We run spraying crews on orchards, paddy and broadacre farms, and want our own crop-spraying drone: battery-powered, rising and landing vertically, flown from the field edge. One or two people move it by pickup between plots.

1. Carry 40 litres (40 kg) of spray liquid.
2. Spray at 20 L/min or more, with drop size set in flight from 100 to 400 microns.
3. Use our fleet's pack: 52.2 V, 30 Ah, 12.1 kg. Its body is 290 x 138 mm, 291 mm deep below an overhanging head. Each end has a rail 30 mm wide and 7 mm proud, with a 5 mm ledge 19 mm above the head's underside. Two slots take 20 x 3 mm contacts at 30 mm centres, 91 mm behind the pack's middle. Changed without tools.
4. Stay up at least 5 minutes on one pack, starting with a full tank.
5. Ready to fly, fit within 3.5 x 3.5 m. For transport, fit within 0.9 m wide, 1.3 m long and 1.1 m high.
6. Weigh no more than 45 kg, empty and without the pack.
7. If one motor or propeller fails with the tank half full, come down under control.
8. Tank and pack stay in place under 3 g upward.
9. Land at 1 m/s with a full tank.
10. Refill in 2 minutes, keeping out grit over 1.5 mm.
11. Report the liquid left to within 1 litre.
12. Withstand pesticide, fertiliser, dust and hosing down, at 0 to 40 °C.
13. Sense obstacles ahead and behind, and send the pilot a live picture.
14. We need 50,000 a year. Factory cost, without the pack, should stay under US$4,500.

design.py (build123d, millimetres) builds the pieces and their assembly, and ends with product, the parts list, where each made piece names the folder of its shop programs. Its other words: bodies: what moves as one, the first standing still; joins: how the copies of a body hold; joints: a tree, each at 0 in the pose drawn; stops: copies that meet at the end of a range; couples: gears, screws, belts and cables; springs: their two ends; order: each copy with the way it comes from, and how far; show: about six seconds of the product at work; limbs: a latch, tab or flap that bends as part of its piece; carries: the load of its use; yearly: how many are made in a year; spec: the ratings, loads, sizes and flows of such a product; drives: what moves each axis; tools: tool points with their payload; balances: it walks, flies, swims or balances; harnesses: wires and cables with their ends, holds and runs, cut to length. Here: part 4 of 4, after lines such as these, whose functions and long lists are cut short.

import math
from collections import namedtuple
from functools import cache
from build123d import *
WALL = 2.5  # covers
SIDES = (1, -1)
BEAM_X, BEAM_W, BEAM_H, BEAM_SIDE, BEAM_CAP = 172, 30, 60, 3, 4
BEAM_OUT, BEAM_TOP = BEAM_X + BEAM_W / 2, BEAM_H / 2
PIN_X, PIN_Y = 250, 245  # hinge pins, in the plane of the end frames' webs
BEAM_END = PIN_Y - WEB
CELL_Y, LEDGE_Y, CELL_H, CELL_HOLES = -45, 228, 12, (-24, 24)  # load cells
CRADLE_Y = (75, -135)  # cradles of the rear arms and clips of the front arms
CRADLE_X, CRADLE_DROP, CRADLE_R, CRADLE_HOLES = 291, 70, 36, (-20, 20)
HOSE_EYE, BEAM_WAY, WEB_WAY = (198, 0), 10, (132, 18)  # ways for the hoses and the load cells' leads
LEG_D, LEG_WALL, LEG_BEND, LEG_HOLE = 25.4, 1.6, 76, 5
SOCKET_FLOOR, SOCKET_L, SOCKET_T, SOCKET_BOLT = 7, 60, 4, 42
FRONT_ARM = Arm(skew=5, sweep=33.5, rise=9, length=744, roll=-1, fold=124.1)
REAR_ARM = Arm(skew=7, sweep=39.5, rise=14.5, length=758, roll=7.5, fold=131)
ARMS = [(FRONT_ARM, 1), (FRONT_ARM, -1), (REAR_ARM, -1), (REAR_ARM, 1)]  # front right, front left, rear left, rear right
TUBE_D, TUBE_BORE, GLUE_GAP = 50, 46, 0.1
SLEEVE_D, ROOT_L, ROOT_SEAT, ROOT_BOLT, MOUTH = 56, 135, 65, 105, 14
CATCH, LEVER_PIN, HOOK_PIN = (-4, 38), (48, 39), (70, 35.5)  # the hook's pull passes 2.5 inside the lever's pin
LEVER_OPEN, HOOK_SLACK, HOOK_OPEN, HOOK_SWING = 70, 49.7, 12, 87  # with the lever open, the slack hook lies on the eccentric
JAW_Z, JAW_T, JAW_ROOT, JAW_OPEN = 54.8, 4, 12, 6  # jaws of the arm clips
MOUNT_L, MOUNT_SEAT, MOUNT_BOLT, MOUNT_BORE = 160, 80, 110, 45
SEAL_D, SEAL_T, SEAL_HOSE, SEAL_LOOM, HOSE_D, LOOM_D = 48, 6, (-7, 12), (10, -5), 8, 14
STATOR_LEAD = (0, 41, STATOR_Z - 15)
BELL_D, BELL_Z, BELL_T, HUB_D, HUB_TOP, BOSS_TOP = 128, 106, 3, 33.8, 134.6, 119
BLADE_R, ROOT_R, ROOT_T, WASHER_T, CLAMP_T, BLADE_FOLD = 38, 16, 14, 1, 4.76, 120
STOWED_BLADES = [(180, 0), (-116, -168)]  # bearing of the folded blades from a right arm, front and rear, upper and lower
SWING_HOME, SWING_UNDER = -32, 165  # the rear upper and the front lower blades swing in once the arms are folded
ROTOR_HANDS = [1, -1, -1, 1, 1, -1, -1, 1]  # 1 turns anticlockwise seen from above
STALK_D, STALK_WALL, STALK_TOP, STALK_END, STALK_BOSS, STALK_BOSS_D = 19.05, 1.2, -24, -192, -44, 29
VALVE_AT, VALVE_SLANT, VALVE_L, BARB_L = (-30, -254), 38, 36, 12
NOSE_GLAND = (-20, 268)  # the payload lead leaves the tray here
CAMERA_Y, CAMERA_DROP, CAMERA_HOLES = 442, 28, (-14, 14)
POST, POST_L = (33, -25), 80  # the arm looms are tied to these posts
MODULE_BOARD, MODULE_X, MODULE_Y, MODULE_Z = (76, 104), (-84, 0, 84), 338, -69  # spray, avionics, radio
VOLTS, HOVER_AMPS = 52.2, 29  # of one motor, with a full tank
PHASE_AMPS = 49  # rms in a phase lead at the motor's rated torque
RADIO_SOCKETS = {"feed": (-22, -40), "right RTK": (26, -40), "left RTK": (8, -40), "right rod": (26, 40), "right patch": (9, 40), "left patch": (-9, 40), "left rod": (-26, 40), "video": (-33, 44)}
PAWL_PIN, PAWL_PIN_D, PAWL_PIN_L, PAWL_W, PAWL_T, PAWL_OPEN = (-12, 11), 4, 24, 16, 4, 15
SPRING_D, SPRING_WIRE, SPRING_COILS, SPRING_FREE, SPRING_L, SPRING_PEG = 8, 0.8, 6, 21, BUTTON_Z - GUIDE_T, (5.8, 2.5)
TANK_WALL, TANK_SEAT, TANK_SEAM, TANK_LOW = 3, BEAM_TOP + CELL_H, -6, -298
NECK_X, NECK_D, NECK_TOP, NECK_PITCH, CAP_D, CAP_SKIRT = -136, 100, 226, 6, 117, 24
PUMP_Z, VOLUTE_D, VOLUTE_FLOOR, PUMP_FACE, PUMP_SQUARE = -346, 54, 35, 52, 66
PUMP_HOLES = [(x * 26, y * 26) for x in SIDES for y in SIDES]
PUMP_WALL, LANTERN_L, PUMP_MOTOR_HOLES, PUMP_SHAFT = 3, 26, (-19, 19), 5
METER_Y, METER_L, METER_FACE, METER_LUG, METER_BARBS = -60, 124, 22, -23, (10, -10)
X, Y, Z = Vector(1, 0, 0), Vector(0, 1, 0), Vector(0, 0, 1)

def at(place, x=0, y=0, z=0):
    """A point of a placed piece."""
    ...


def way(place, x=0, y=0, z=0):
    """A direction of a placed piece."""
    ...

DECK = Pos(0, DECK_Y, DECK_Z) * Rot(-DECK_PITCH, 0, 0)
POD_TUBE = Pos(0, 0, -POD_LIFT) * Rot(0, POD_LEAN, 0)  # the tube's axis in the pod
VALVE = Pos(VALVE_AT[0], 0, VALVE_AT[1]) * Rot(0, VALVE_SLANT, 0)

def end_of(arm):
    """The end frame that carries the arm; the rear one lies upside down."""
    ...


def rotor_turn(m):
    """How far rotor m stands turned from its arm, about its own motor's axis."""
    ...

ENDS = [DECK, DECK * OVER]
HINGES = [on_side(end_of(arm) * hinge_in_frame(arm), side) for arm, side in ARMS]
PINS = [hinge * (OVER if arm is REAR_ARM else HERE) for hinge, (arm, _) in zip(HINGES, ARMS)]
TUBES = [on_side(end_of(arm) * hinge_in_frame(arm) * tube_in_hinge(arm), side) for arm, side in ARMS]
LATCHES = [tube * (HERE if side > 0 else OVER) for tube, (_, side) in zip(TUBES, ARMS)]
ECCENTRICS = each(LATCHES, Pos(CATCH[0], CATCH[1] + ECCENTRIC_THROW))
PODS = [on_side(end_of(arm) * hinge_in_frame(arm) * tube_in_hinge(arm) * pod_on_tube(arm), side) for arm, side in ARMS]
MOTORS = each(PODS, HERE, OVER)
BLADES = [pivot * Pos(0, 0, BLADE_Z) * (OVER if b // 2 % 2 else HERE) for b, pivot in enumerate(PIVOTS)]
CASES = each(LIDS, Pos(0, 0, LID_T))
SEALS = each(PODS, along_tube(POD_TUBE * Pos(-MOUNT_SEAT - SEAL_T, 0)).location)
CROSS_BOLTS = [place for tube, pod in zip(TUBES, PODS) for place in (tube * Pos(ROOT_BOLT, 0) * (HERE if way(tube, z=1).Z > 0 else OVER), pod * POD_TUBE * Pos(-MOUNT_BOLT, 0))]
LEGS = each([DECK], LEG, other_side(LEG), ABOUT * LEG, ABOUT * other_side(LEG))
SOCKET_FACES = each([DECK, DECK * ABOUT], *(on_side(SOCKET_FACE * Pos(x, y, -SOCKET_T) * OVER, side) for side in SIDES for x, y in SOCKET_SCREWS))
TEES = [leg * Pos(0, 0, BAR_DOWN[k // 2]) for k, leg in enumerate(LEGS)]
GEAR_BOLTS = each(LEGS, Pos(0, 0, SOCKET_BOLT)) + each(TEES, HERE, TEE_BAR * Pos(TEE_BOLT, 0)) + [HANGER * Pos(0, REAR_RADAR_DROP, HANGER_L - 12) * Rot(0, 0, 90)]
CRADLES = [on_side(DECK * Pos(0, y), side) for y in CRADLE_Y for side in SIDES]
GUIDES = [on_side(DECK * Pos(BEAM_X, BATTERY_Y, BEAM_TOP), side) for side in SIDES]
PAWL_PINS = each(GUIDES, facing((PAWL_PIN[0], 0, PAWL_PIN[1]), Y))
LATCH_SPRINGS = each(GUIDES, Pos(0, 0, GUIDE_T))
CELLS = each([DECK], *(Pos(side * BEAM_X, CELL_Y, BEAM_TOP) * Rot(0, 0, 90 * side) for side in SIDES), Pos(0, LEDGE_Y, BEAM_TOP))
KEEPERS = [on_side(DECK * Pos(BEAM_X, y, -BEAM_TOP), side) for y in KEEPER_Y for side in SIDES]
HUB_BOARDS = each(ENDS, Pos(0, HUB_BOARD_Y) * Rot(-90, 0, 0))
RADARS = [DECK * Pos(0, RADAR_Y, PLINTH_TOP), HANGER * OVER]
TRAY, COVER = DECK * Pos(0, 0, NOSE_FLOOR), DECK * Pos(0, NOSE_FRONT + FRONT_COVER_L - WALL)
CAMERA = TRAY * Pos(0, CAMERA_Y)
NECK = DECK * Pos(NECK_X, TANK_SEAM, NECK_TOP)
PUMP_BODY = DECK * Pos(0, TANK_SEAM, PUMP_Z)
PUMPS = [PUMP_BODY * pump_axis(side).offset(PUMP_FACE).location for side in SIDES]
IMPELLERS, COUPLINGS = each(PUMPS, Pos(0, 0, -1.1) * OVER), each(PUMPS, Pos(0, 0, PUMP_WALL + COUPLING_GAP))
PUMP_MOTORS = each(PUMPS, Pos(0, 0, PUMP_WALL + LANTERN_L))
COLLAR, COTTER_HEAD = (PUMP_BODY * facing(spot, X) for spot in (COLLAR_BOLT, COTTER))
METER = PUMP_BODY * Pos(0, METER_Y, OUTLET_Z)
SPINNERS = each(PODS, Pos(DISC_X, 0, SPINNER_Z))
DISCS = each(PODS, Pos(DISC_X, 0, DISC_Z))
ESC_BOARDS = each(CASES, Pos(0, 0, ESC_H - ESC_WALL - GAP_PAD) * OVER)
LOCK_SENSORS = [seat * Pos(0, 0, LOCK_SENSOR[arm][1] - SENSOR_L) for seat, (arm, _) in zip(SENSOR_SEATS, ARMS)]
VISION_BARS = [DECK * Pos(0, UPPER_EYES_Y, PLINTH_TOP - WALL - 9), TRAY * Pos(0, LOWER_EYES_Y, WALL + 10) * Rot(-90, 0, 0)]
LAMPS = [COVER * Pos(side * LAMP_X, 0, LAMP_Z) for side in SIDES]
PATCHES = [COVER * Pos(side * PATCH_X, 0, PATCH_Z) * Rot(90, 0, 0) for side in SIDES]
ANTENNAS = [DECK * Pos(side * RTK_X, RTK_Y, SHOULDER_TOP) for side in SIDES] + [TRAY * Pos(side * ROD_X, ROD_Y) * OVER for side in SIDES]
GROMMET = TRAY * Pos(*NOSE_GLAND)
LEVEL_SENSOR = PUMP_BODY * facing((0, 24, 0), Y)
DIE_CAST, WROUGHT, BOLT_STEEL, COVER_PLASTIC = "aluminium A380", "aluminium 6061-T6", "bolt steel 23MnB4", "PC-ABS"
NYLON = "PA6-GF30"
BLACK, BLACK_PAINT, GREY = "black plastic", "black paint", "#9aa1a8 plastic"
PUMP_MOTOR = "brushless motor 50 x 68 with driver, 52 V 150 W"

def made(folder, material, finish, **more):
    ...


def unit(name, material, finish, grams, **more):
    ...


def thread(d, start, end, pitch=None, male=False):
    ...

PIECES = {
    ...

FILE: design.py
    "Impeller": made("impeller", "PPS-GF40", BLACK),
    "Coupling hub": made("coupling_hub", WROUGHT, "aluminium"),
    "Coupling magnet": unit("six-pole ring magnet 34 x 16 x 6, sealed in plastic", "neodymium", "dark grey plastic", 30),
    "Pump lantern": made("pump_lantern", NYLON, BLACK),
    "Pump screw": {"bought": "ISO4762 M3x16", "finish": "stainless steel"},
    "Pump nut": {"bought": "ISO10511 M3", "finish": "stainless steel"},
    "Cotter bolt": {"bought": "ISO4762 M3x40", "finish": "stainless steel"},
    "Pump motor": unit(PUMP_MOTOR, "aluminium", BLACK_PAINT, 210, threads=[thread(3, (x, 0, 0), (x, 0, 7)) for x in PUMP_MOTOR_HOLES]),
    "Pump rotor": unit(PUMP_MOTOR, "steel", "steel", 110),
    "Lantern screw": {"bought": "ISO4762 M3x8", "finish": "stainless steel"},
    "Flowmeter": unit("two-channel electromagnetic flowmeter 12 V, 0.2 to 12 L/min, O-ring inlets, outlets with hose nuts", "PPS", "black plastic", 190),
    "Meter screw": {"bought": "TAPPING 2.9x13", "finish": "stainless steel"},
    "Level sensor": unit("optical level sensor M12, 12 V, with seal", "PPSU", "black plastic", 12, threads=[thread(12, (0, 0, 0), (0, 0, -12), 1, True)]),
}

# ---------------------------------------------------------------- links, joints and joins
ARM_NAMES = ["front right", "front left", "rear left", "rear right"]
PUMP_NAMES = ["right", "left"]
BODIES, JOINTS, JOINS, STOPS, DRIVES, COUPLES, SPRINGS = {"frame": []}, [], [], [], [], [], []


def one(piece, k=0):
    return f"{piece}-{k + 1}"


def some(piece, k, count):
    """The k-th set of so many copies."""
    return [one(piece, k * count + i) for i in range(count)]


def arm_piece(a, kind):
    end, side = ARM_NAMES[a].split()
    return one(f"{end.capitalize()} {kind} {side}")


def rotor_name(m):
    return f"{ARM_NAMES[m // 2]} {'lower' if m % 2 else 'upper'} rotor"


def blade_name(b):
    return f"{rotor_name(b // 2)[:-6]} blade {b % 2 + 1}"


def blade_copy(b):
    hand = ROTOR_HANDS[b // 2]
    return one("Blade ccw" if hand > 0 else "Blade cw", 2 * ROTOR_HANDS[: b // 2].count(hand) + b % 2)


def hinge_joint(name, on, moves, members, place, sense=1, **more):
    BODIES[moves] = members
    JOINTS.append({"name": name, "type": "hinge", "on": on, "moves": moves, "at": place.position, "axis": way(place, z=sense), **more})


def stowed(a):
    """Joint values at which an arm's blades are folded and its hook is off the catch."""
    pose = {f"{ARM_NAMES[a]} hook": HOOK_OPEN}
    for m in (2 * a, 2 * a + 1):
        sense = -1 if m % 2 else 1
        turn = STOWED_BLADES[a // 2][m % 2] * ARMS[a][1] - 90 - sense * rotor_turn(m)
        half_turns = round(turn / 180)
        pose[rotor_name(m)] = (turn - 180 * half_turns) * ROTOR_HANDS[m]
        pose.update({blade_name(2 * m + k): 90 * (-1) ** (k + half_turns) for k in (0, 1)})
    return pose


def swung(m, angle, turns=0):
    """Rotor m, turned on from its stowed place."""
    return {rotor_name(m): stowed(m // 2)[rotor_name(m)] + angle * ARMS[m // 2][1] * ROTOR_HANDS[m] + 360 * turns}


def jaws(a, angle):
    return {f"{ARM_NAMES[a]} {level} jaw": angle for level in ("upper", "lower")}


LIMBS = [{"name": name, "of": one("Arm clip", a), "box": [[CRADLE_X - 29, -10, JAW_Z + min(up * JAW_ROOT, up * 40)], [CRADLE_X + 25, 10, JAW_Z + max(up * JAW_ROOT, up * 40)]],
          "at": at(CRADLES[2 + a], CRADLE_X - TUBE_D / 2, 0, JAW_Z + up * JAW_ROOT), "axis": way(CRADLES[2 + a], y=-up), "range": [0, JAW_OPEN]}
         for a in range(2) for name, up in zip(jaws(a, 0), SIDES)]

for a, (name, (arm, side)) in enumerate(zip(ARM_NAMES, ARMS)):
    link, root, tube, mount = f"{name} arm", arm_piece(a, "root"), arm_piece(a, "tube"), one("Motor mount", a)
    lenses = some("Red lens" if a < 2 else "Green lens", a % 2, 2)
    counts = {1: ["Motor mount", "Arm seal", "Stalk", "Atomizer body", "Atomizer cover", "Spray valve", "Feed pipe", "Atomizer motor"],
              2: ["Hinge bush", "Cross bolt", "Cross nut", "Motor base", "Stator", "Controller case", "Controller lid", "Controller board", "Thermal pad", "Pod shell", "Shell screw", "Shell bolt"],
              4: ["Bearing outer", "Atomizer screw"], 8: ["Motor screw", "Controller screw"]}
    members = [root, tube, *lenses, *(copy for count, pieces in counts.items() for piece in pieces for copy in some(piece, a, count))]
    first = {**stowed(a), **stowed(3 - a), **({f"{ARM_NAMES[3 - a]} fold": REAR_ARM.fold, **jaws(a, JAW_OPEN)} if arm is FRONT_ARM else {})}  # the rear arm folds first
    hinge_joint(f"{name} fold", "frame", link, members, HINGES[a], -side, range=[0, arm.fold], after=first, holds_by=[one("Latch hook", a), one("Catch eccentric", a)])
    hinge_joint(f"{name} latch", link, f"{name} lever", [one("Latch lever", a), *some("Latch pin", a, 2)], LATCHES[a] * Pos(*LEVER_PIN), range=[0, LEVER_OPEN],
                after={**first, f"{name} fold": 30, f"{name} hook": HOOK_SLACK}, holds_by=[one("Latch hook", a), one("Catch eccentric", a)])
    hinge_joint(f"{name} hook", f"{name} lever", f"{name} hook", [one("Latch hook", a)], LATCHES[a] * Pos(*HOOK_PIN), -1, range=[0, HOOK_SWING],
                holds_by=[one("Latch hook", a), one("Catch eccentric", a)])
    hinge_joint(f"{name} disc", link, f"{name} disc", [one("Atomizer rotor", a), one("Spray disc", a), one("Disc nut", a)], DISCS[a])
    DRIVES.append({"joint": f"{name} disc", "by": [one("Atomizer motor", a), one("Atomizer rotor", a)], "rated": 0.04, "peak": 0.1, "speed": 84000})
    STOPS += [{"joint": f"{name} fold", "at": 0, "between": [root, "Front frame-1" if a < 2 else "Rear frame-1"]},
              {"joint": f"{name} fold", "at": arm.fold, "between": [tube, one("Arm clip" if a < 2 else "Arm cradle", int(side < 0))]},
              {"joint": f"{name} latch", "at": 0, "between": [one("Latch lever", a), root]}]
    JOINS += [[tube, root, "glue"], [tube, mount, "glue"], [one("Arm seal", a), tube, "press"], [one("Stalk", a), mount, "glue"], [one("Catch pin", a), "Front frame-1" if a < 2 else "Rear frame-1", "press"],
              [one("Feed pipe", a), one("Spray valve", a), "press"],  # a push-in collet with its O-ring
              *([bush, root, "press"] for bush in some("Hinge bush", a, 2)),
              *([pin, one("Latch lever", a), "press"] for pin in some("Latch pin", a, 2))]
    for m in (2 * a, 2 * a + 1):
        base, bell, shaft = one("Motor base", m), one("Motor bell", m), one("Motor shaft", m)
        members = [bell, shaft, one("Magnet ring", m), one("Shaft circlip", m), one("Blade clamp", m), *some("Bearing inner", m, 2), *some("Blade bolt", m, 2), *some("Wave spring", m, 2),
                   *some("Blade washer", m, 4)]
        hinge_joint(rotor_name(m), link, rotor_name(m), members, MOTORS[m] * Pos(0, 0, BELL_Z), ROTOR_HANDS[m] * (-1 if m % 2 else 1))
        DRIVES.append({"joint": rotor_name(m), "by": [one("Stator", m), one("Magnet ring", m)], "rated": 12, "peak": 19, "speed": 15000})
        JOINS += [[one("Stator", m), base, "glue"], [one("Magnet ring", m), bell, "glue"], [shaft, bell, "press"], [one("Controller board", m), one("Thermal pad", m), "glue"],
                  [one("Thermal pad", m), one("Controller case", m), "glue"],
                  [lenses[m % 2], one("Controller case", m), "glue"], *([race, base, "press"] for race in some("Bearing outer", m, 2)), *([race, shaft, "press"] for race in some("Bearing inner", m, 2))]
        for b in (2 * m, 2 * m + 1):
            hinge_joint(blade_name(b), rotor_name(m), blade_name(b), [blade_copy(b)], BLADES[b], range=[-BLADE_FOLD, BLADE_FOLD], holds_by=[one("Blade washer", 2 * b + 1), blade_copy(b)])

for p, name in enumerate(PUMP_NAMES):
    members = [one("Pump rotor", p), one("Coupling hub", p), one("Coupling magnet", p + 2)]
    hinge_joint(f"{name} pump", "frame", f"{name} pump drive", members, COUPLINGS[p], SIDES[p])
    hinge_joint(f"{name} impeller", "frame", f"{name} impeller", [one("Impeller", p), one("Coupling magnet", p)], IMPELLERS[p], -SIDES[p])
    COUPLES.append({"follows": f"{name} impeller", "drive": f"{name} pump", "ratio": 1, "between": [one("Coupling magnet", p), one("Coupling magnet", p + 2)]})
    DRIVES.append({"joint": f"{name} pump", "by": [one("Pump motor", p), one("Pump rotor", p)], "rated": 0.16, "peak": 0.4, "speed": 54000})
    JOINS += [[one("Coupling hub", p), one("Pump rotor", p), "press"], [one("Coupling magnet", p + 2), one("Coupling hub", p), "glue"], [one("Coupling magnet", p), one("Impeller", p), "glue"],
              [one("Pump spindle", p), one("Pump wall", p), "press"]]

for k, name in enumerate(("right battery latch", "left battery latch")):  # the battery is shut in between its seats and the latches' hooks
    latch, pin = one("Battery latch", k), one("Battery latch pin", k)
    hinge_joint(name, "frame", name, [latch, pin], PAWL_PINS[k], range=[0, PAWL_OPEN])
    STOPS += [{"joint": name, "at": 0, "between": [latch, "Battery-1"]}, {"joint": name, "at": PAWL_OPEN, "between": [latch, one("Battery guide", k)]}]
    SPRINGS.append({"copy": one("Latch spring", k), "from": ["frame", at(LATCH_SPRINGS[k])], "to": [name, at(LATCH_SPRINGS[k], z=SPRING_L)]})
    JOINS.append([pin, latch, "press"])

BODIES["cap"] = ["Tank cap-1", "Cap gasket-1", "Vent valve-1"]
JOINTS.append({"name": "cap", "type": "screw", "on": "frame", "moves": "cap", "at": NECK.position, "axis": way(NECK, z=1), "pitch": NECK_PITCH, "range": [0, 540], "comes_out": True,
               "holds_by": ["Cap gasket-1", "Strainer-1"]})
hinge_joint("camera tilt", "frame", "camera", ["Camera head-1"], CAMERA * Pos(0, 0, -CAMERA_DROP) * Rot(0, 90, 0), range=[-90, 15])
DRIVES.append({"joint": "camera tilt", "by": ["Camera yoke-1", "Camera head-1"], "rated": 0.02, "peak": 0.04, "speed": 120})
JOINS += [*([copy, "Nose tray-1", "press"] for copy in some("Cover insert", 0, 2)), *([copy, "Front cover-1", "glue"] for copy in some("Patch antenna", 0, 2)),
          *([copy, "Distribution board-2", "solder"] for copy in some("Battery blade", 0, 2)), *(["Tank-1", copy, "rests"] for copy in some("Load cell", 0, 3)),
          ["Pump body-1", "Tank-1", "clamp"],
          ["Flowmeter-1", "Pump body-1", "press"],  # the spigots sit in the meter's O-rings
          ["Cap gasket-1", "Tank cap-1", "press"], ["Cap gasket-2", "Tank-1", "rests"], ["Strainer-1", "Cap gasket-2", "rests"]]


# ---------------------------------------------------------------- order of assembly
def put(what, place=None, travel=30, **toward):
    """One step: the copies come from that direction of the place."""
    step = {"put": [what] if isinstance(what, str) else what}
    return {**step, "from": way(place, **toward), "travel": travel} if toward else step


def group(name, steps, place, travel, **toward):
    return [{"group": name, "steps": steps}, put(f"@{name}", place, travel, **toward)]


def bolted(bolt, nut, k, place, travel, axis):
    return [put(one(bolt, k), place, travel, **{axis: 1}), put(one(nut, k), place, 10, **{axis: -1})]


def frame_steps():
    steps = [put("Front frame-1"), put(["Side beam right-1", "Side beam left-1"], DECK, 60, y=-1), put("Rear frame-1", DECK, 60, y=-1)]
    steps += [put(some("Beam screw", k, 4) + some("Beam screw", k + 2, 4), DECK, 15, x=side) for k, side in enumerate(SIDES)]
    for a, place in enumerate(ECCENTRICS):  # the pin is pressed in through the eccentric
        steps += [put(one("Catch eccentric", a), place, 40, x=1), put(one("Catch pin", a), TUBES[a], 90, z=1), put(one("Eccentric screw", a), place, 10, y=1)]
        steps += group(f"lock sensor {a + 1}", [put(one("Lock sensor", a)), put(one("Sensor nut", a), DECK, 15, z=1)], DECK, 15, z=-1)
    steps += [put(some("Load cell", 0, 3), DECK, 30, z=1), put(some("Cell screw", 0, 6), DECK, 20, z=1)]
    for k, place in enumerate(GUIDES):
        guide = [put(one("Battery guide", k)), put(one("Latch spring", k), place, 20, z=1), put(one("Battery latch", k), place, 25, z=1), put(one("Battery latch pin", k), place, 55, y=1)]
        steps += group(f"battery guide {k + 1}", guide, DECK, 80, z=1)
    steps.append(put(some("Guide screw", 0, 4), DECK, 20, z=1))
    for k, cradle in enumerate(CRADLES):
        steps += [put(one("Arm cradle" if k < 2 else "Arm clip", k % 2), cradle, 20, x=1), put(some("Cradle screw", k, 2), cradle, 15, x=1)]
    steps += [put("Distribution board-1", DECK, 80, y=1), *group("power inlet", [put("Distribution board-2"), put(some("Battery blade", 0, 2), DECK, 10, y=-1)], DECK, 80, y=-1)]
    return steps + [put(some("Board screw", k, 4) + some("Loom post", k, 2), end, 20, y=1) for k, end in enumerate(ENDS)]


def gear_steps():
    sockets = ["Leg socket right-1", "Leg socket left-1", "Leg socket right-2", "Leg socket left-2"]
    half = lambda k, turn: put(one(("Tee saddle", "Tee cap")[(k + turn) % 2], k), TEES[k], 20, y=SIDES[(k + turn) % 2])
    side = lambda frame, legs: [put(frame), *(step for k in legs for step in (put(sockets[k], LEGS[k], SOCKET_L, z=-1), half(k, 0)))]
    steps = side("Landing frame-1", (0, 3)) + [put(["Front crossbar-1", "Rear crossbar-1"], DECK, 40, x=-1), put("Radar hanger-1", DECK, 130, x=-1)]
    steps += group("left gear", side("Landing frame-2", (1, 2)), DECK, 40, x=-1) + [half(k, 1) for k in range(4)]
    steps += [step for k, place in enumerate(GEAR_BOLTS) for step in bolted("Gear bolt", "Gear nut", k, place, 45, "y")]
    steps += [put(["Radar base-2", "Radome-2"], DECK, 20, x=1), put(some("Radar screw", 1, 4), DECK, 20, x=-1)]
    return group("landing gear", steps, DECK, 60, z=-1) + [put(some("Socket screw", k, 3), SOCKET_FACES[3 * k], 14, z=1) for k in range(4)]


def motor_steps(m):
    place, bearing = MOTORS[m], lambda k: [one("Bearing outer", 2 * m + k), one("Bearing inner", 2 * m + k)]
    rotor = [put(one("Motor bell", m)), put(one("Motor shaft", m), place, 90, z=1), put(one("Magnet ring", m), place, 60, z=-1)]
    motor = [put(one("Motor base", m)), put(bearing(0), place, 40, z=-1), put(bearing(1), place, 15, z=1), put(one("Stator", m), place, 45, z=1),
             *group(f"rotor {m + 1}", rotor, place, 60, z=1), put(one("Shaft circlip", m), place, 35, z=-1)]
    return [*group(f"motor {m + 1}", motor, place, 180, z=1), put(some("Motor screw", m, 4), place, 15, z=1)]


def controller_steps(m):
    place = CASES[m]
    case = [put(one("Controller case", m)), put(one("Thermal pad", m), place, 20, z=-1), put(one("Controller board", m), place, 20, z=-1),
            put(one("Red lens" if m < 4 else "Green lens", m % 4), place, 10, x=-1), put(one("Controller lid", m), place, 10, z=-1)]
    return [*group(f"controller {m + 1}", case, place, 40, z=1), put(some("Controller screw", m, 4), place, 40, z=1)]


def arm_steps(a):
    name, tube, pod, latch = ARM_NAMES[a], TUBES[a], PODS[a], LATCHES[a]
    arm = [put(arm_piece(a, "tube")), put(one("Arm seal", a), tube, 15, x=1), put(arm_piece(a, "root"), tube, 80, x=-1), put(one("Motor mount", a), tube, 90, x=1)]
    arm += [step for k in (2 * a, 2 * a + 1) for step in bolted("Cross bolt", "Cross nut", k, CROSS_BOLTS[k], 70, "z")]
    arm += [put(one("Hinge bush", 2 * a + k), PINS[a], 12, z=s) for k, s in enumerate(SIDES)] + [put(one("Stalk", a), pod, 30, z=-1)]
    arm += motor_steps(2 * a) + motor_steps(2 * a + 1) + controller_steps(2 * a) + controller_steps(2 * a + 1)
    lever = [put(one("Latch lever", a)), put(one("Latch hook", a), latch, 30, y=1), put(one("Latch pin", 2 * a + 1), latch, 40, z=1)]
    return [*group(f"{name} arm", arm, HINGES[a], 60, x=1), put(one("Hinge pin", a), PINS[a], 85, z=1), *(put(one(piece, a), PINS[a], 15, z=-1) for piece in ("Hinge washer", "Hinge screw")),
            *group(f"{name} latch", lever, latch, 25, y=1), put(one("Latch pin", 2 * a), latch, 45, z=1)]


def pod_steps(a):
    pod, steps = PODS[a], []
    for m in (2 * a, 2 * a + 1):
        washers = some("Blade washer", m, 4)
        stack = (washers[::2], [blade_copy(2 * m), blade_copy(2 * m + 1)], washers[1::2], one("Blade clamp", m), some("Wave spring", m, 2), some("Blade bolt", m, 2))
        steps += [put(layer, MOTORS[m], 70, z=1) for layer in stack]
    valve = [put(one("Spray valve", a)), put(one("Feed pipe", a), pod * VALVE, 15, z=-1)]
    steps += [put(one("Atomizer body", a), pod, 25, y=-1), put([one("Atomizer motor", a), one("Atomizer rotor", a)], pod, 30, y=1), *group(f"valve {a + 1}", valve, pod, 30, y=1),
              put(one("Atomizer cover", a), pod, 25, y=1), put(some("Atomizer screw", a, 4), pod, 35, y=1), put(one("Spray disc", a), pod, 25, z=-1), put(one("Disc nut", a), pod, 10, z=-1)]
    for m in (2 * a, 2 * a + 1):
        steps += [put(one("Pod shell", m), MOTORS[m], 75, y=1), put(one("Shell bolt", m), MOTORS[m], 20, y=1)]
    return steps + [put(one("Shell screw", m), MOTORS[m], 65, y=1) for m in (2 * a, 2 * a + 1)]


def cover_steps():
    tray = [put("Nose tray-1"), put(some("Cover insert", 0, 2), DECK, 10, y=1), put("Cable grommet-1", DECK, 10, z=-1),
            put(["Spray board-1", "Avionics board-1", "Radio board-1", "Vision bar-2"], DECK, 110, z=1),
            put(some("Board shield", 0, 3), DECK, 30, z=1), put(some("Shield screw", 0, 12), DECK, 20, z=1), put(["Camera yoke-1", "Camera head-1"], DECK, 15, z=-1),
            put(some("Sensor screw", 1, 2) + some("Rod antenna", 0, 2), DECK, 15, z=-1), put(some("Sensor screw", 2, 2) + some("Antenna nut", 1, 2), DECK, 15, z=1)]
    hood = [put("Nose hood-1"), {"put": ["Vision bar-1"], "path": [way(DECK, y=-1) * 12, way(DECK, z=-1) * 70]}, put(["Radar base-1", "Radome-1"], DECK, 15, z=1),
            put(some("Sensor screw", 0, 2), DECK, 15, z=1), put(some("Radar screw", 0, 4), DECK, 15, z=-1)]
    front = [put("Front cover-1"), put(some("Head lamp", 0, 2) + some("Patch antenna", 0, 2), DECK, 35, y=-1), put(some("Sensor screw", 3, 2), DECK, 15, y=1)]
    tail = [put("Tail hood-1"), put(some("Satellite antenna", 0, 2) + ["Battery socket-1"], DECK, 40, z=1), put(some("Antenna nut", 0, 2), DECK, 15, z=-1), put(some("Plug screw", 0, 2), DECK, 15, z=1)]
    return [*group("nose tray", tray, DECK, 70, z=-1), put(some("Tray screw", 0, 4), DECK, 50, z=-1), *group("nose hood", hood, DECK, 60, z=1), *group("tail hood", tail, DECK, 120, z=1),
            put(some("Hood screw", 0, 8), DECK, 40, z=1), *tank_steps(), put("Tail tray-1", DECK, 30, z=-1), put(some("Tray screw", 1, 4), DECK, 55, z=-1),
            *group("front cover", front, DECK, 30, y=1), put(some("Cover bolt", 0, 2), DECK, 35, y=1)]


def tank_steps():
    pumps = [put("Pump body-1"), put("Outlet seal-1", DECK, 20, z=1), put("Level sensor-1", DECK, 25, y=1)]
    for p, place in enumerate(PUMPS):
        wet = [put(one("Pump wall", p)), put(one("Pump spindle", p), place, 15, z=-1), put(one("Thrust washer", p), place, 25, z=-1),
               *group(f"impeller {p + 1}", [put(one("Impeller", p)), put(one("Coupling magnet", p), place, 10, z=1)], place, 20, z=-1), put(one("Thrust washer", p + 2), place, 15, z=-1)]
        dry = [put(one("Pump lantern", p)), put([one("Pump motor", p), one("Pump rotor", p)], place, 25, z=1), put(some("Lantern screw", p, 2), place, 35, z=-1),
               put(one("Coupling hub", p), place, 25, z=-1), put(one("Coupling magnet", p + 2), place, 10, z=-1)]
        pumps += [put(one("Pump seal", p), place, 10, z=1), *group(f"wet end {p + 1}", wet, place, 25, z=1), *group(f"pump drive {p + 1}", dry, place, 15, z=1),
                  put(some("Pump screw", p, 4), place, 20, z=1), *({"put": [nut], "path": [way(place, z=-1) * 7, way(place, x=x) * 50]} for nut, (x, _) in zip(some("Pump nut", p, 4), PUMP_HOLES))]
    tank = [put("Tank-1"), *group("pumps", pumps + [put("Flowmeter-1", DECK, 20, y=-1), put("Meter screw-1", DECK, 45, y=-1)], DECK, 25, z=-1),
            put("Cotter bolt-1", DECK, 45, x=1), put("Pump nut-10", DECK, 10, x=-1), *bolted("Pump screw", "Pump nut", 8, COLLAR, 20, "z"),
            put("Cap gasket-2", DECK, 10, z=1), put("Strainer-1", DECK, 70, z=1),
            {"group": "cap", "steps": [put("Tank cap-1"), put(["Cap gasket-1", "Vent valve-1"], DECK, 50, z=-1)]}, {**put("@cap", DECK, 30, z=1), "lead": NECK_PITCH, "at": NECK.position}]
    keepers = [step for k, place in enumerate(KEEPERS) for step in (put(one("Tank keeper", k), place, 55, x=1), put(one("Keeper screw", k), DECK, 15, z=-1))]
    return group("tank", tank, DECK, 480, z=1) + keepers


ORDER = frame_steps() + gear_steps() + [step for a in range(4) for step in arm_steps(a) + pod_steps(a)] + cover_steps() + [put("Battery-1", DECK, 450, z=1)]


# ---------------------------------------------------------------- show
def running(turns):
    """Rotors, pumps and discs after so many turns."""
    return {drive["joint"]: 360 * turns for drive in DRIVES if drive["joint"] != "camera tilt"}


SHOW_TURNS = 3
STOWED = {joint: value + running(SHOW_TURNS).get(joint, 0) for a in range(4) for joint, value in stowed(a).items()}
SWUNG_IN = {j: v for m, angle in ((4, SWING_HOME), (6, SWING_HOME), (1, SWING_UNDER), (3, SWING_UNDER)) for j, v in swung(m, angle, SHOW_TURNS).items()}
SHOW = [{"move": {**running(SHOW_TURNS - 1), "camera tilt": -80}, "light": True, "seconds": 1.8, "steady": True},
        {"move": {**running(SHOW_TURNS), **{j: v for j, v in STOWED.items() if j.endswith("rotor")}, "camera tilt": 0}, "seconds": 0.9, "steady": True},
        {"move": {j: v for j, v in STOWED.items() if not j.endswith("rotor")}, "seconds": 0.8},
        {"move": {**{f"{name} fold": REAR_ARM.fold for name in ARM_NAMES[2:]}, **jaws(0, JAW_OPEN), **jaws(1, JAW_OPEN)}, "seconds": 1},
        {"move": {f"{name} fold": FRONT_ARM.fold for name in ARM_NAMES[:2]}, "seconds": 1},
        {"move": {**SWUNG_IN, **jaws(0, 0), **jaws(1, 0)}, "seconds": 0.5}]


# ---------------------------------------------------------------- wiring
# Battery rail, 52.2 V, 240 A in hover: battery (its button and protection switch cut all drives), blades, rear distribution board, trunk (116 A), front board.
#   Each speed controller takes 29 A through the arm loom and drives its motor by three phase leads (49 A, 95 at peak); it limits their current, finds the rotor's angle and brakes through the windings.
#   Pumps 2 x 2.9 A behind a 10 A fuse, by the spray board and the payload loom; two atomizer motors of 1.2 A behind each board's 4 A fuse; the avionics board alone behind 2 A.
# 12 V, 3.5 A on each distribution board: two valves and two arm locks, one radar. 12 V, 3.5 A on the avionics board: cameras, tilt motor, lamps, radio board.
# 12 V, 1 A on the spray board: flowmeter and level sensor; its 3.3 V excites the load cells. Commands and readings go over one CAN bus.
# Both distribution boards are alike: the rear one's spray and avionics sockets stay empty.
CUTTING_LIST = {  # free lengths of each harness, run by run
    "Front right upper phases": [100],
    "Front right lower phases": [105],
    "Front right loom": [80, 1084, 46, 240, 38, 124, 51, 95, 75, 56, 105, 85],
    "Front right lock": [30, 82, 92],
    "Front right hose": [1365, 320],
    "Front left upper phases": [100],
    "Front left lower phases": [105],
    "Front left loom": [80, 1084, 46, 240, 38, 124, 51, 95, 75, 56, 105, 85],
    "Front left lock": [30, 82, 92],
    "Front left hose": [1365, 320],
    "Rear left upper phases": [100],
    "Rear left lower phases": [105],
    "Rear left loom": [80, 1064, 46, 240, 38, 124, 51, 95, 75, 56, 105, 85],
    "Rear left lock": [28, 82, 92],
    "Rear left hose": [1265, 320],
    "Rear right upper phases": [100],
    "Rear right lower phases": [105],
    "Rear right loom": [80, 1064, 46, 240, 38, 124, 51, 95, 75, 56, 105, 85],
    "Rear right lock": [28, 82, 92],
    "Rear right hose": [1265, 320],
    "Trunk": [625],
    "Bus link": [715],
    "Rear radar": [190, 115, 110, 260],
    "Load cell 1": [675],
    "Load cell 2": [415],
    "Load cell 3": [235],
    "RTK right": [760],
    "RTK left": [1035],
    "Spray feed": [48],
    "Avionics feed": [85],
    "Radio feed": [60],
    "Front radar": [150],
    "Upper eyes": [150],
    "Lower eyes": [60],
    "Pilot camera": [100],
    "Pilot video": [120],
    "Lamp right": [145, 125],
    "Rod right": [60],
    "Patch right": [210],
    "Lamp left": [145, 125],
    "Rod left": [215],
    "Patch left": [240],
    "Payload loom": [95, 110, 112, 105, 85, 225, 190, 155],
}
HARNESSES = []
COLOURS = {"VBAT": "red", "VAUX": "red", "VNAV": "red", "VPUMP": "red", "+12V": "orange", "+3V3": "red", "GND": "black", "CANH": "yellow", "CANL": "green"}
BOARDS_IN = "Board screw-8"
BUS = ["+12V", "CANH", "CANL", "GND"]
BUS_PAIR = {"kind": "2x0.14 silicone twisted pair without jacket", "d": 2.2}  # to each speed controller, beside its battery leads


def deck(x, y, z):
    return at(DECK, x, y, z)


def plug(board, number, **more):
    return {"board": board, "ref": f"J{number}", **more}


def end_on(copy, by, place, spot, out, **more):
    return {"on": copy, "by": by, "at": at(place, *spot), "out": way(place, *out), **more}


def hold(place, spot, along, **how):
    return {"at": at(place, *spot), "along": way(place, *along), **how}


def taped(copy, place, spot, along):
    return hold(place, spot, along, by="tape", on=copy)


def wires(nets, start, pins, end, size, amps, end_pins=None):
    """One wire for each net, from these pins of one end to pins 1, 2, 3 and so on of the other."""
    return [[net, f"{start}.{pin}", f"{end}.{to}", f"{size} {COLOURS.get(net.split('>')[0], 'white')}", amps if net[0] in "V+G" or net in "UW" else 0.02]
            for net, pin, to in zip(nets, pins, end_pins or range(1, 13))]

def harness(name, after, ends, holds, runs, **content):
    """Each run is its cover, then its ends, holds and points; the free lengths come from the cutting list."""
    lengths, laid = iter(CUTTING_LIST.get(name, ())), []
    for cover, *route in runs:
        via = [item for stop in route[:-1] for item in ((stop, next(lengths, 0)) if isinstance(stop, str) else (stop,))] + route[-1:]
        laid.append({"via": via, "cover": cover} if cover else via)
    HARNESSES.append({"name": name, "after": after, "ends": ends, "holds": holds, "runs": laid, **content})


def lead(name, after, start, route, end, nets, size, amps, cover="twisted"):
    """A harness of one run, pin to pin; its route is points and holds."""
    holds = {f"h{k}": stop for k, stop in enumerate(route) if isinstance(stop, dict)}
    stops = [f"h{k}" if isinstance(stop, dict) else stop for k, stop in enumerate(route)]
    content = {"wires": wires(nets, "a", range(1, 13), "b", size, amps)} if nets else {"cables": [{**size, "from": "a", "to": "b"}]}
    harness(name, after, {"a": start, "b": end}, holds, [[cover, "a", *stops, "b"]], **content)


def coax(name, after, start, route, socket):
    number = list(RADIO_SOCKETS).index(socket) + 1
    lead(name, after, start, route, plug("Radio board-1", number, exit=-X, keyed="coloured sleeves"), None, {"kind": "coax", "d": 1.13}, 0, None)


def arm_wiring(a):
    (arm, side), name, pod, latch = ARMS[a], ARM_NAMES[a].capitalize(), PODS[a], LATCHES[a]
    board, first, frame, tube, hung = one("Distribution board", a // 2), 3 if side > 0 else 7, "Front frame-1" if a < 2 else "Rear frame-1", pod * POD_TUBE, one("Hinge screw", a)
    inside = lambda x, y, z: at(end_of(arm), side * x, y, z)
    ends = {"signals": plug(board, first + 2), "valve": end_on(one("Spray valve", a), "JST PH 2", pod * VALVE, (0, 8.5, VALVE_L / 2), Z, row=way(pod * VALVE, x=1), after=f"@valve {a + 1}"),
            "disc": end_on(one("Atomizer motor", a), "JST PH 3", SPINNERS[a], (8, 0, 38), Z, row=way(pod, y=1), after=f"@valve {a + 1}")}
    holds = {"fan": hold(end_of(arm), (side * (POST[0] + 5), 335, POST[1] + 9), Y, tie=one("Loom post", a)), "seal": hold(SEALS[a], (*SEAL_LOOM, SEAL_T / 2), Z, by=one("Arm seal", a)),
             "pod": hold(pod, (-40, 5, -7), X), "atomizer": hold(pod, (-3, 6.5, STALK_END - 12), -Z)}
    loop = [inside(36, 380, -12), inside(78, 424, -5), inside(122, 380, 0), inside(134, 315, 2), at(latch, -30, 14, 0), at(latch, 20, 11, 0), at(latch, ROOT_BOLT, 12, 0)]
    runs = [[None, "signals", "fan"], ["braid", "fan", *loop, at(tube, -380, 0, -12), at(tube, -MOUNT_BOLT, 11, -5), "seal"], [None, "seal", "pod"],
            ["sleeve", "pod", at(pod, -8, 5.5, -10), at(pod, 0, 5.5, -35), at(pod, 0, 5.5, STALK_END + 5), "atomizer"], [None, "atomizer", "valve"],
            [None, "atomizer", at(pod * VALVE, -18, 4, 20), at(pod * VALVE, -19, 0, -20), "disc"]]
    loom = wires(["VAUX", "GND", f"DISC_{'R' if side > 0 else 'L'}"], "signals", (3, 8, 4), "disc", "AWG26 silicone", 1.2)
    loom += wires(["+12V", f"VALVE_{'R' if side > 0 else 'L'}"], "signals", (5, 10), "valve", "AWG26 silicone", 0.25)
    pairs = []
    for k, level in enumerate(("upper", "lower")):
        m, turn = 2 * a + k, SIDES[k]
        pads = lambda number: plug(one("Controller board", m), number, out=way(ESC_BOARDS[m], 1, 0, 0.35))
        ends.update({level: plug(board, first + k, by="XT90 2", keyed="either socket serves"), f"{level} power": pads(1), f"{level} bus": pads(3)})
        runs += [[None, level, "fan"], [None, "pod", at(pod, -18, turn * 22, -turn * 11), at(pod, -45, turn * 38, -turn * 13), f"{level} power"],
                 [None, "pod", at(pod, -30, turn * 22, -turn * 2), at(pod, -48, turn * 38, -turn * 3), f"{level} bus"]]
        loom += wires(["VBAT", "GND"], level, (1, 2), f"{level} power", "AWG10 silicone", HOVER_AMPS)
        pairs.append({**BUS_PAIR, "from": "signals", "to": f"{level} bus", "cores": [[net, str(pin + k), to, COLOURS[net], 0.02] for net, pin, to in (("CANH", 1, "1"), ("CANL", 6, "2"))]})
        lead(f"{name} {level} phases", hung, pads(2), [at(MOTORS[m], -40, 40, 9), at(MOTORS[m], -8, 41, 22)], end_on(one("Stator", m), "lead", MOTORS[m], STATOR_LEAD, -Z),
             "UVW", "AWG10 silicone", PHASE_AMPS, None)
    harness(f"{name} loom", hung, ends, holds, runs, wires=loom, cables=pairs)

    fore = 1 if arm is FRONT_ARM else -1
    spot = lambda x, y, z: (side * x, fore * y, z)
    lead(f"{name} lock", BOARDS_IN, end_on(one("Lock sensor", a), "lead", LOCK_SENSORS[a], spot(0, 4.5, -4), spot(0, 1, 0)),
         [taped(frame, DECK, spot(217, 304, -38.8), spot(-0.55, 1, 0)), deck(*spot(204, 324, -39)), deck(*spot(184, 328, -35)), taped(frame, DECK, spot(164, 308, -32.6), spot(-0.6, -1, 0)),
          deck(*spot(145, 290, -27)), deck(*spot(112, 284, -10))], plug(board, first + 3), ["+12V", f"LOCK_{'R' if side > 0 else 'L'}", "GND"], "AWG28", 0.02, "sleeve")

    barb, eye = TANK_SEAM + METER_Y + fore * METER_BARBS[0], CRADLE_Y[a // 2]
    rise = barb + 12 * (fore > 0)  # the hose's slack hangs beside the tank, which lifts out once hose nuts and keepers are undone
    belly = [deck(side * 132, barb, -316), deck(side * 160, rise, -255), deck(side * 166, rise, -150), deck(side * 180, rise, -70),
             deck(side * 196, rise + fore * 12, -22), deck(side * HOSE_EYE[0], eye - fore * 25, 0), deck(side * HOSE_EYE[0], eye, 0), deck(*spot(HOSE_EYE[0], 228, 0))]
    through = [at(latch, 0, -7, 0), at(latch, ROOT_BOLT, -10, 0), at(tube, -380, 0, 12), at(tube, -MOUNT_BOLT, -8, 12), hold(SEALS[a], (*SEAL_HOSE, SEAL_T / 2), Z, by=one("Arm seal", a)),
               at(pod, -32, -5, 9), at(pod, -8, -3, -2), at(pod, 0, -3, -35), at(pod, 0, -3, STALK_END + 5)]
    lead(f"{name} hose", "@tank", end_on("Flowmeter-1", "fitting", METER, spot(METER_L / 2 + BARB_L, METER_BARBS[0], 0), spot(1, 0, 0)), belly + through,
         end_on(one("Spray valve", a), "fitting", pod * VALVE, (0, 0, VALVE_L / 2 + BARB_L), Z, after=f"@valve {a + 1}"), None, {"kind": "black PU hose 8x5", "d": HOSE_D}, 0, None)


def frame_wiring():
    front, rear = "Distribution board-1", "Distribution board-2"
    along_beam = lambda side, z_rear, z_front: [deck(side * 169, -BEAM_END + 8, z_rear), deck(side * 169, BEAM_END - 8, z_front)]
    trunk = [plug(board, 2, out=way(place, 1, 0, 0.35)) for board, place in zip((front, rear), HUB_BOARDS)]
    lead("Trunk", BOARDS_IN, trunk[1], [deck(145, -269, 15), *along_beam(1, 11, -11), deck(145, 269, -15)], trunk[0], ["VBAT", "GND"], "25 mm2 silicone", 4 * HOVER_AMPS, None)
    lead("Bus link", BOARDS_IN, plug(rear, 11), [deck(-140, -278, 14), *along_beam(-1, 8, -8), deck(-140, 278, -14)], plug(front, 11), ["CANH", "CANL"], "AWG26", 0)
    leg, back = LEGS[2], math.copysign(LEG_D / 2 + 2.2, -way(LEGS[2], y=1).Y)
    lead("Rear radar", "@landing gear", end_on("Radar base-2", "M12 4", RADARS[1], (0, 0, 0), -Z),
         [at(leg, 30, 1.6 * back, 410), at(leg, 8, 1.8 * back, 368), *(hold(leg, (0, back, z), -Z, tie="Landing frame-2") for z in (310, 200, 95)), at(leg, 6, 2 * back, 40), deck(-152, -333, -38),
          deck(-100, -315, -22), deck(-40, -300, -24)], plug(rear, 12), BUS, "AWG24", 1, "sleeve")
    to_spray = [deck(-126, 262, 8), deck(-108, 298, -25)]
    cell_routes = [[deck(BEAM_X, BEAM_WAY, BEAM_TOP - 2), deck(BEAM_X, BEAM_WAY + 25, 20), deck(169, BEAM_END - 8, 20), deck(150, 251, 16), deck(110, 251, 14), deck(-105, 251, 14), *to_spray],
                   [deck(-BEAM_X, BEAM_WAY, BEAM_TOP - 2), deck(-BEAM_X, BEAM_WAY + 25, 20), deck(-169, BEAM_END - 8, 20), deck(-150, 256, 14), deck(-122, 275, 2), deck(-112, 304, -25)],
                   [deck(-100, LEDGE_Y, 24), deck(-WEB_WAY[0], PIN_Y, WEB_WAY[1]), deck(-118, 275, 10), deck(-100, 293, -25)]]
    for k, (route, outward) in enumerate(zip(cell_routes, (1, -1, -1))):
        lead(f"Load cell {k + 1}", "@nose tray", end_on(one("Load cell", k), "lead", CELLS[k], (30 * outward, 0, 3), (outward, 0, 0)), route, plug("Spray board-1", k + 3, keyed="either socket serves"),
             ["+3V3", f"CELL{k + 1}_P", f"CELL{k + 1}_N", "GND"], "AWG28", 0.01, "sleeve")
    for k, (side, name) in enumerate(zip(SIDES, PUMP_NAMES)):
        across = [deck(-150, 251, -16), deck(-110, 251, -13), deck(110, 251, -8)] if side < 0 else [deck(150, 254, 4)]
        coax(f"RTK {name}", "@nose tray", end_on(one("Satellite antenna", k), "lead", ANTENNAS[k], (0, 0, -9), -Z),
             [deck(side * 150, -328, 36), deck(side * 158, -305, 27), deck(side * 164, -260, 24), *along_beam(side, 22, 4 if side > 0 else -18), *across, deck(126, 262, 0), deck(104 - 12 * k, 292, -32),
              deck(104 - 12 * k, 284, -58)], f"{name} RTK")


def nose_wiring():
    front, avionics, tray = "Distribution board-1", "Avionics board-1", "@nose tray"
    same = {"keyed": "either socket serves"}
    lead("Spray feed", BOARDS_IN, plug(front, 13, **same), [deck(-84, 293, -24)], plug("Spray board-1", 1, after=tray, **same),
         ["VPUMP>VBAT", "VPUMP>VBAT", "CANH", "GND", "GND", "CANL"], "AWG20 silicone", 3, None)
    lead("Avionics feed", "Shield screw-12", plug(front, 14, after=tray, **same), [deck(16, 296, -8)], plug(avionics, 1, **same), ["VNAV>VBAT", "CANH", "GND", "CANL"], "AWG22 silicone", 0.5)
    lead("Radio feed", "Shield screw-12", plug(avionics, 2), [deck(43, 298, -42)], plug("Radio board-1", 1), BUS, "AWG24", 0.3)
    lead("Front radar", tray, end_on("Radar base-1", "M12 4", RADARS[0], (0, 0, 0), -Z), [deck(0, 335, 0), deck(-10, 320, -18), deck(-24, 295, 6)], plug(front, 12), BUS, "AWG24", 1, "sleeve")
    lead("Upper eyes", "@nose hood", end_on("Vision bar-1", "lead", VISION_BARS[0], (0, -10, 0), -Y), [deck(-4, 376, 50), deck(-10, 373, -20)], plug(avionics, 3, **same), BUS, "AWG28", 0.17)
    lead("Lower eyes", tray, end_on("Vision bar-2", "lead", VISION_BARS[1], (14, -10, 0), -Y), [deck(14, 392, -42)], plug(avionics, 4, **same), BUS, "AWG28", 0.17)
    lead("Pilot camera", tray, end_on("Camera yoke-1", "lead", CAMERA, (0, 0, 0), Z), [deck(0, 432, -48), deck(0, 398, -42)], plug(avionics, 5, **same), BUS, "AWG28", 0.25)
    coax("Pilot video", tray, end_on("Camera yoke-1", "lead", CAMERA, (3.5, 0, 0), Z), [deck(8, 440, -60), deck(42, 424, -50), deck(MODULE_X[2] + RADIO_SOCKETS["video"][0], 398, -60)], "video")
    for k, (side, name) in enumerate(zip(SIDES, PUMP_NAMES)):
        lead(f"Lamp {name}", tray, end_on(one("Head lamp", k), "JST GH 2", LAMPS[k], (0, -14, 0), -Y), [deck(side * 112, 450, 10), deck(side * 108, 446, -50),
             taped("Nose tray-1", TRAY, (side * 86, 440, WALL + 1.1), (-side, -0.3, 0)), deck(side * 55, 427, -57), deck(side * 40, 400, -38)], plug(avionics, 6 + k, **same), ["+12V", "LAMP_K"], "AWG26", 0.42)
        x = MODULE_X[2] + RADIO_SOCKETS[f"{name} rod"][0]
        coax(f"Rod {name}", tray, end_on(one("Rod antenna", k), "lead", ANTENNAS[k + 2], (0, 0, -9), -Z), [deck(-85, 414, -52), deck(40, 410, -54)] * k + [deck(x, 396, -58)], f"{name} rod")
        x = MODULE_X[2] + RADIO_SOCKETS[f"{name} patch"][0]
        coax(f"Patch {name}", tray, end_on(one("Patch antenna", k), "lead", PATCHES[k], (0, 0, 1), Z), [deck(side * 45, 462, 10), deck(side * 20 + 10, 452, -34), deck(x, 425, -50), deck(x, 394, -62)],
             f"{name} patch")


def payload_wiring():
    ends = {"board": plug("Spray board-1", 2), "meter": end_on("Flowmeter-1", "lead", METER, (0, 0, -17), -Z), "level": end_on("Level sensor-1", "lead", LEVEL_SENSOR, (0, 0, 14), Z)}
    holds = {"grommet": hold(GROMMET, (0, 0, WALL / 2), -Z, by="Cable grommet-1"), "tank": taped("Tank-1", DECK, (NOSE_GLAND[0], 142, -229.6), (0, -1, -0.75)),
             "front": taped("Tank-1", DECK, (NOSE_GLAND[0], 207.4, -155), (0, -0.02, -1)), "hub": hold(DECK, (NOSE_GLAND[0], 78, -300), (0, -0.3, -1))}
    runs = [["braid", "board", deck(-45, 294, -33), deck(-25, 280, -48), "grommet", "front", "tank", "hub"], ["sleeve", "hub", deck(-6, 60, -342), "level"],
            ["sleeve", "hub", deck(-20, 55, -365), deck(-10, -6, -384), deck(0, -55, -372), "meter"]]
    loom = wires(["+12V", "FLOW_R", "FLOW_L", "GND"], "board", (4, 5, 11, 10), "meter", "AWG26", 0.15) + wires(["+12V", "LEVEL", "GND"], "board", (4, 6, 12), "level", "AWG26", 0.05)
    for p, (side, name) in enumerate(zip(SIDES, PUMP_NAMES)):
        ends[name] = end_on(one("Pump motor", p), "lead", PUMP_MOTORS[p], (side * 28, 0, 52), (side, 0, 0))
        runs.append(["sleeve", "hub", deck(side * 60 - 10, 62, -338), deck(side * 118, 48, PUMP_Z), name])
        loom += wires(["VBAT", "GND"], "board", (1 + p, 7 + p), name, "AWG20 silicone", 2.9) + wires([f"PUMP_{name[0].upper()}"], "board", [3 + 6 * p], name, "AWG26", 0, [3])
    harness("Payload loom", "@tank", ends, holds, runs, wires=loom)


for a in range(4):
    arm_wiring(a)
frame_wiring()
nose_wiring()
payload_wiring()

product = {
    "name": "Coaxial crop-spraying drone, 40 litres",
    "yearly": 50000,
    "pieces": PIECES,
    "bodies": BODIES,
    "joins": JOINS,
    "joints": JOINTS,
    "stops": STOPS,
    "limbs": LIMBS,
    "springs": SPRINGS,
    "couples": COUPLES,
    "drives": DRIVES,
    "tools": [{"on": "Tank-1", "at": at(DECK, 0, 40, 0), "payload_kg": 40}],
    "balances": True,
    "carries": [{"on": ["Tank-1"], "newtons": 392}],
    "harnesses": HARNESSES,
    "order": ORDER,
    "show": SHOW,
    "spec": {"grams": 52000, "volts": VOLTS, "watts": 12000,
             "loads": [{"on": "Motor mount-1", "newtons": 300, "way": way(PODS[0], z=1), "at": PODS[0].position}],  # one arm's thrust at the battery's full current
             "flows": [{"of": "water", "bar": 2.4, "in": at(PUMP_BODY, z=15), "out": at(METER, side * METER_L / 2, METER_BARBS[0]), "bore": 4} for side in SIDES]},
}
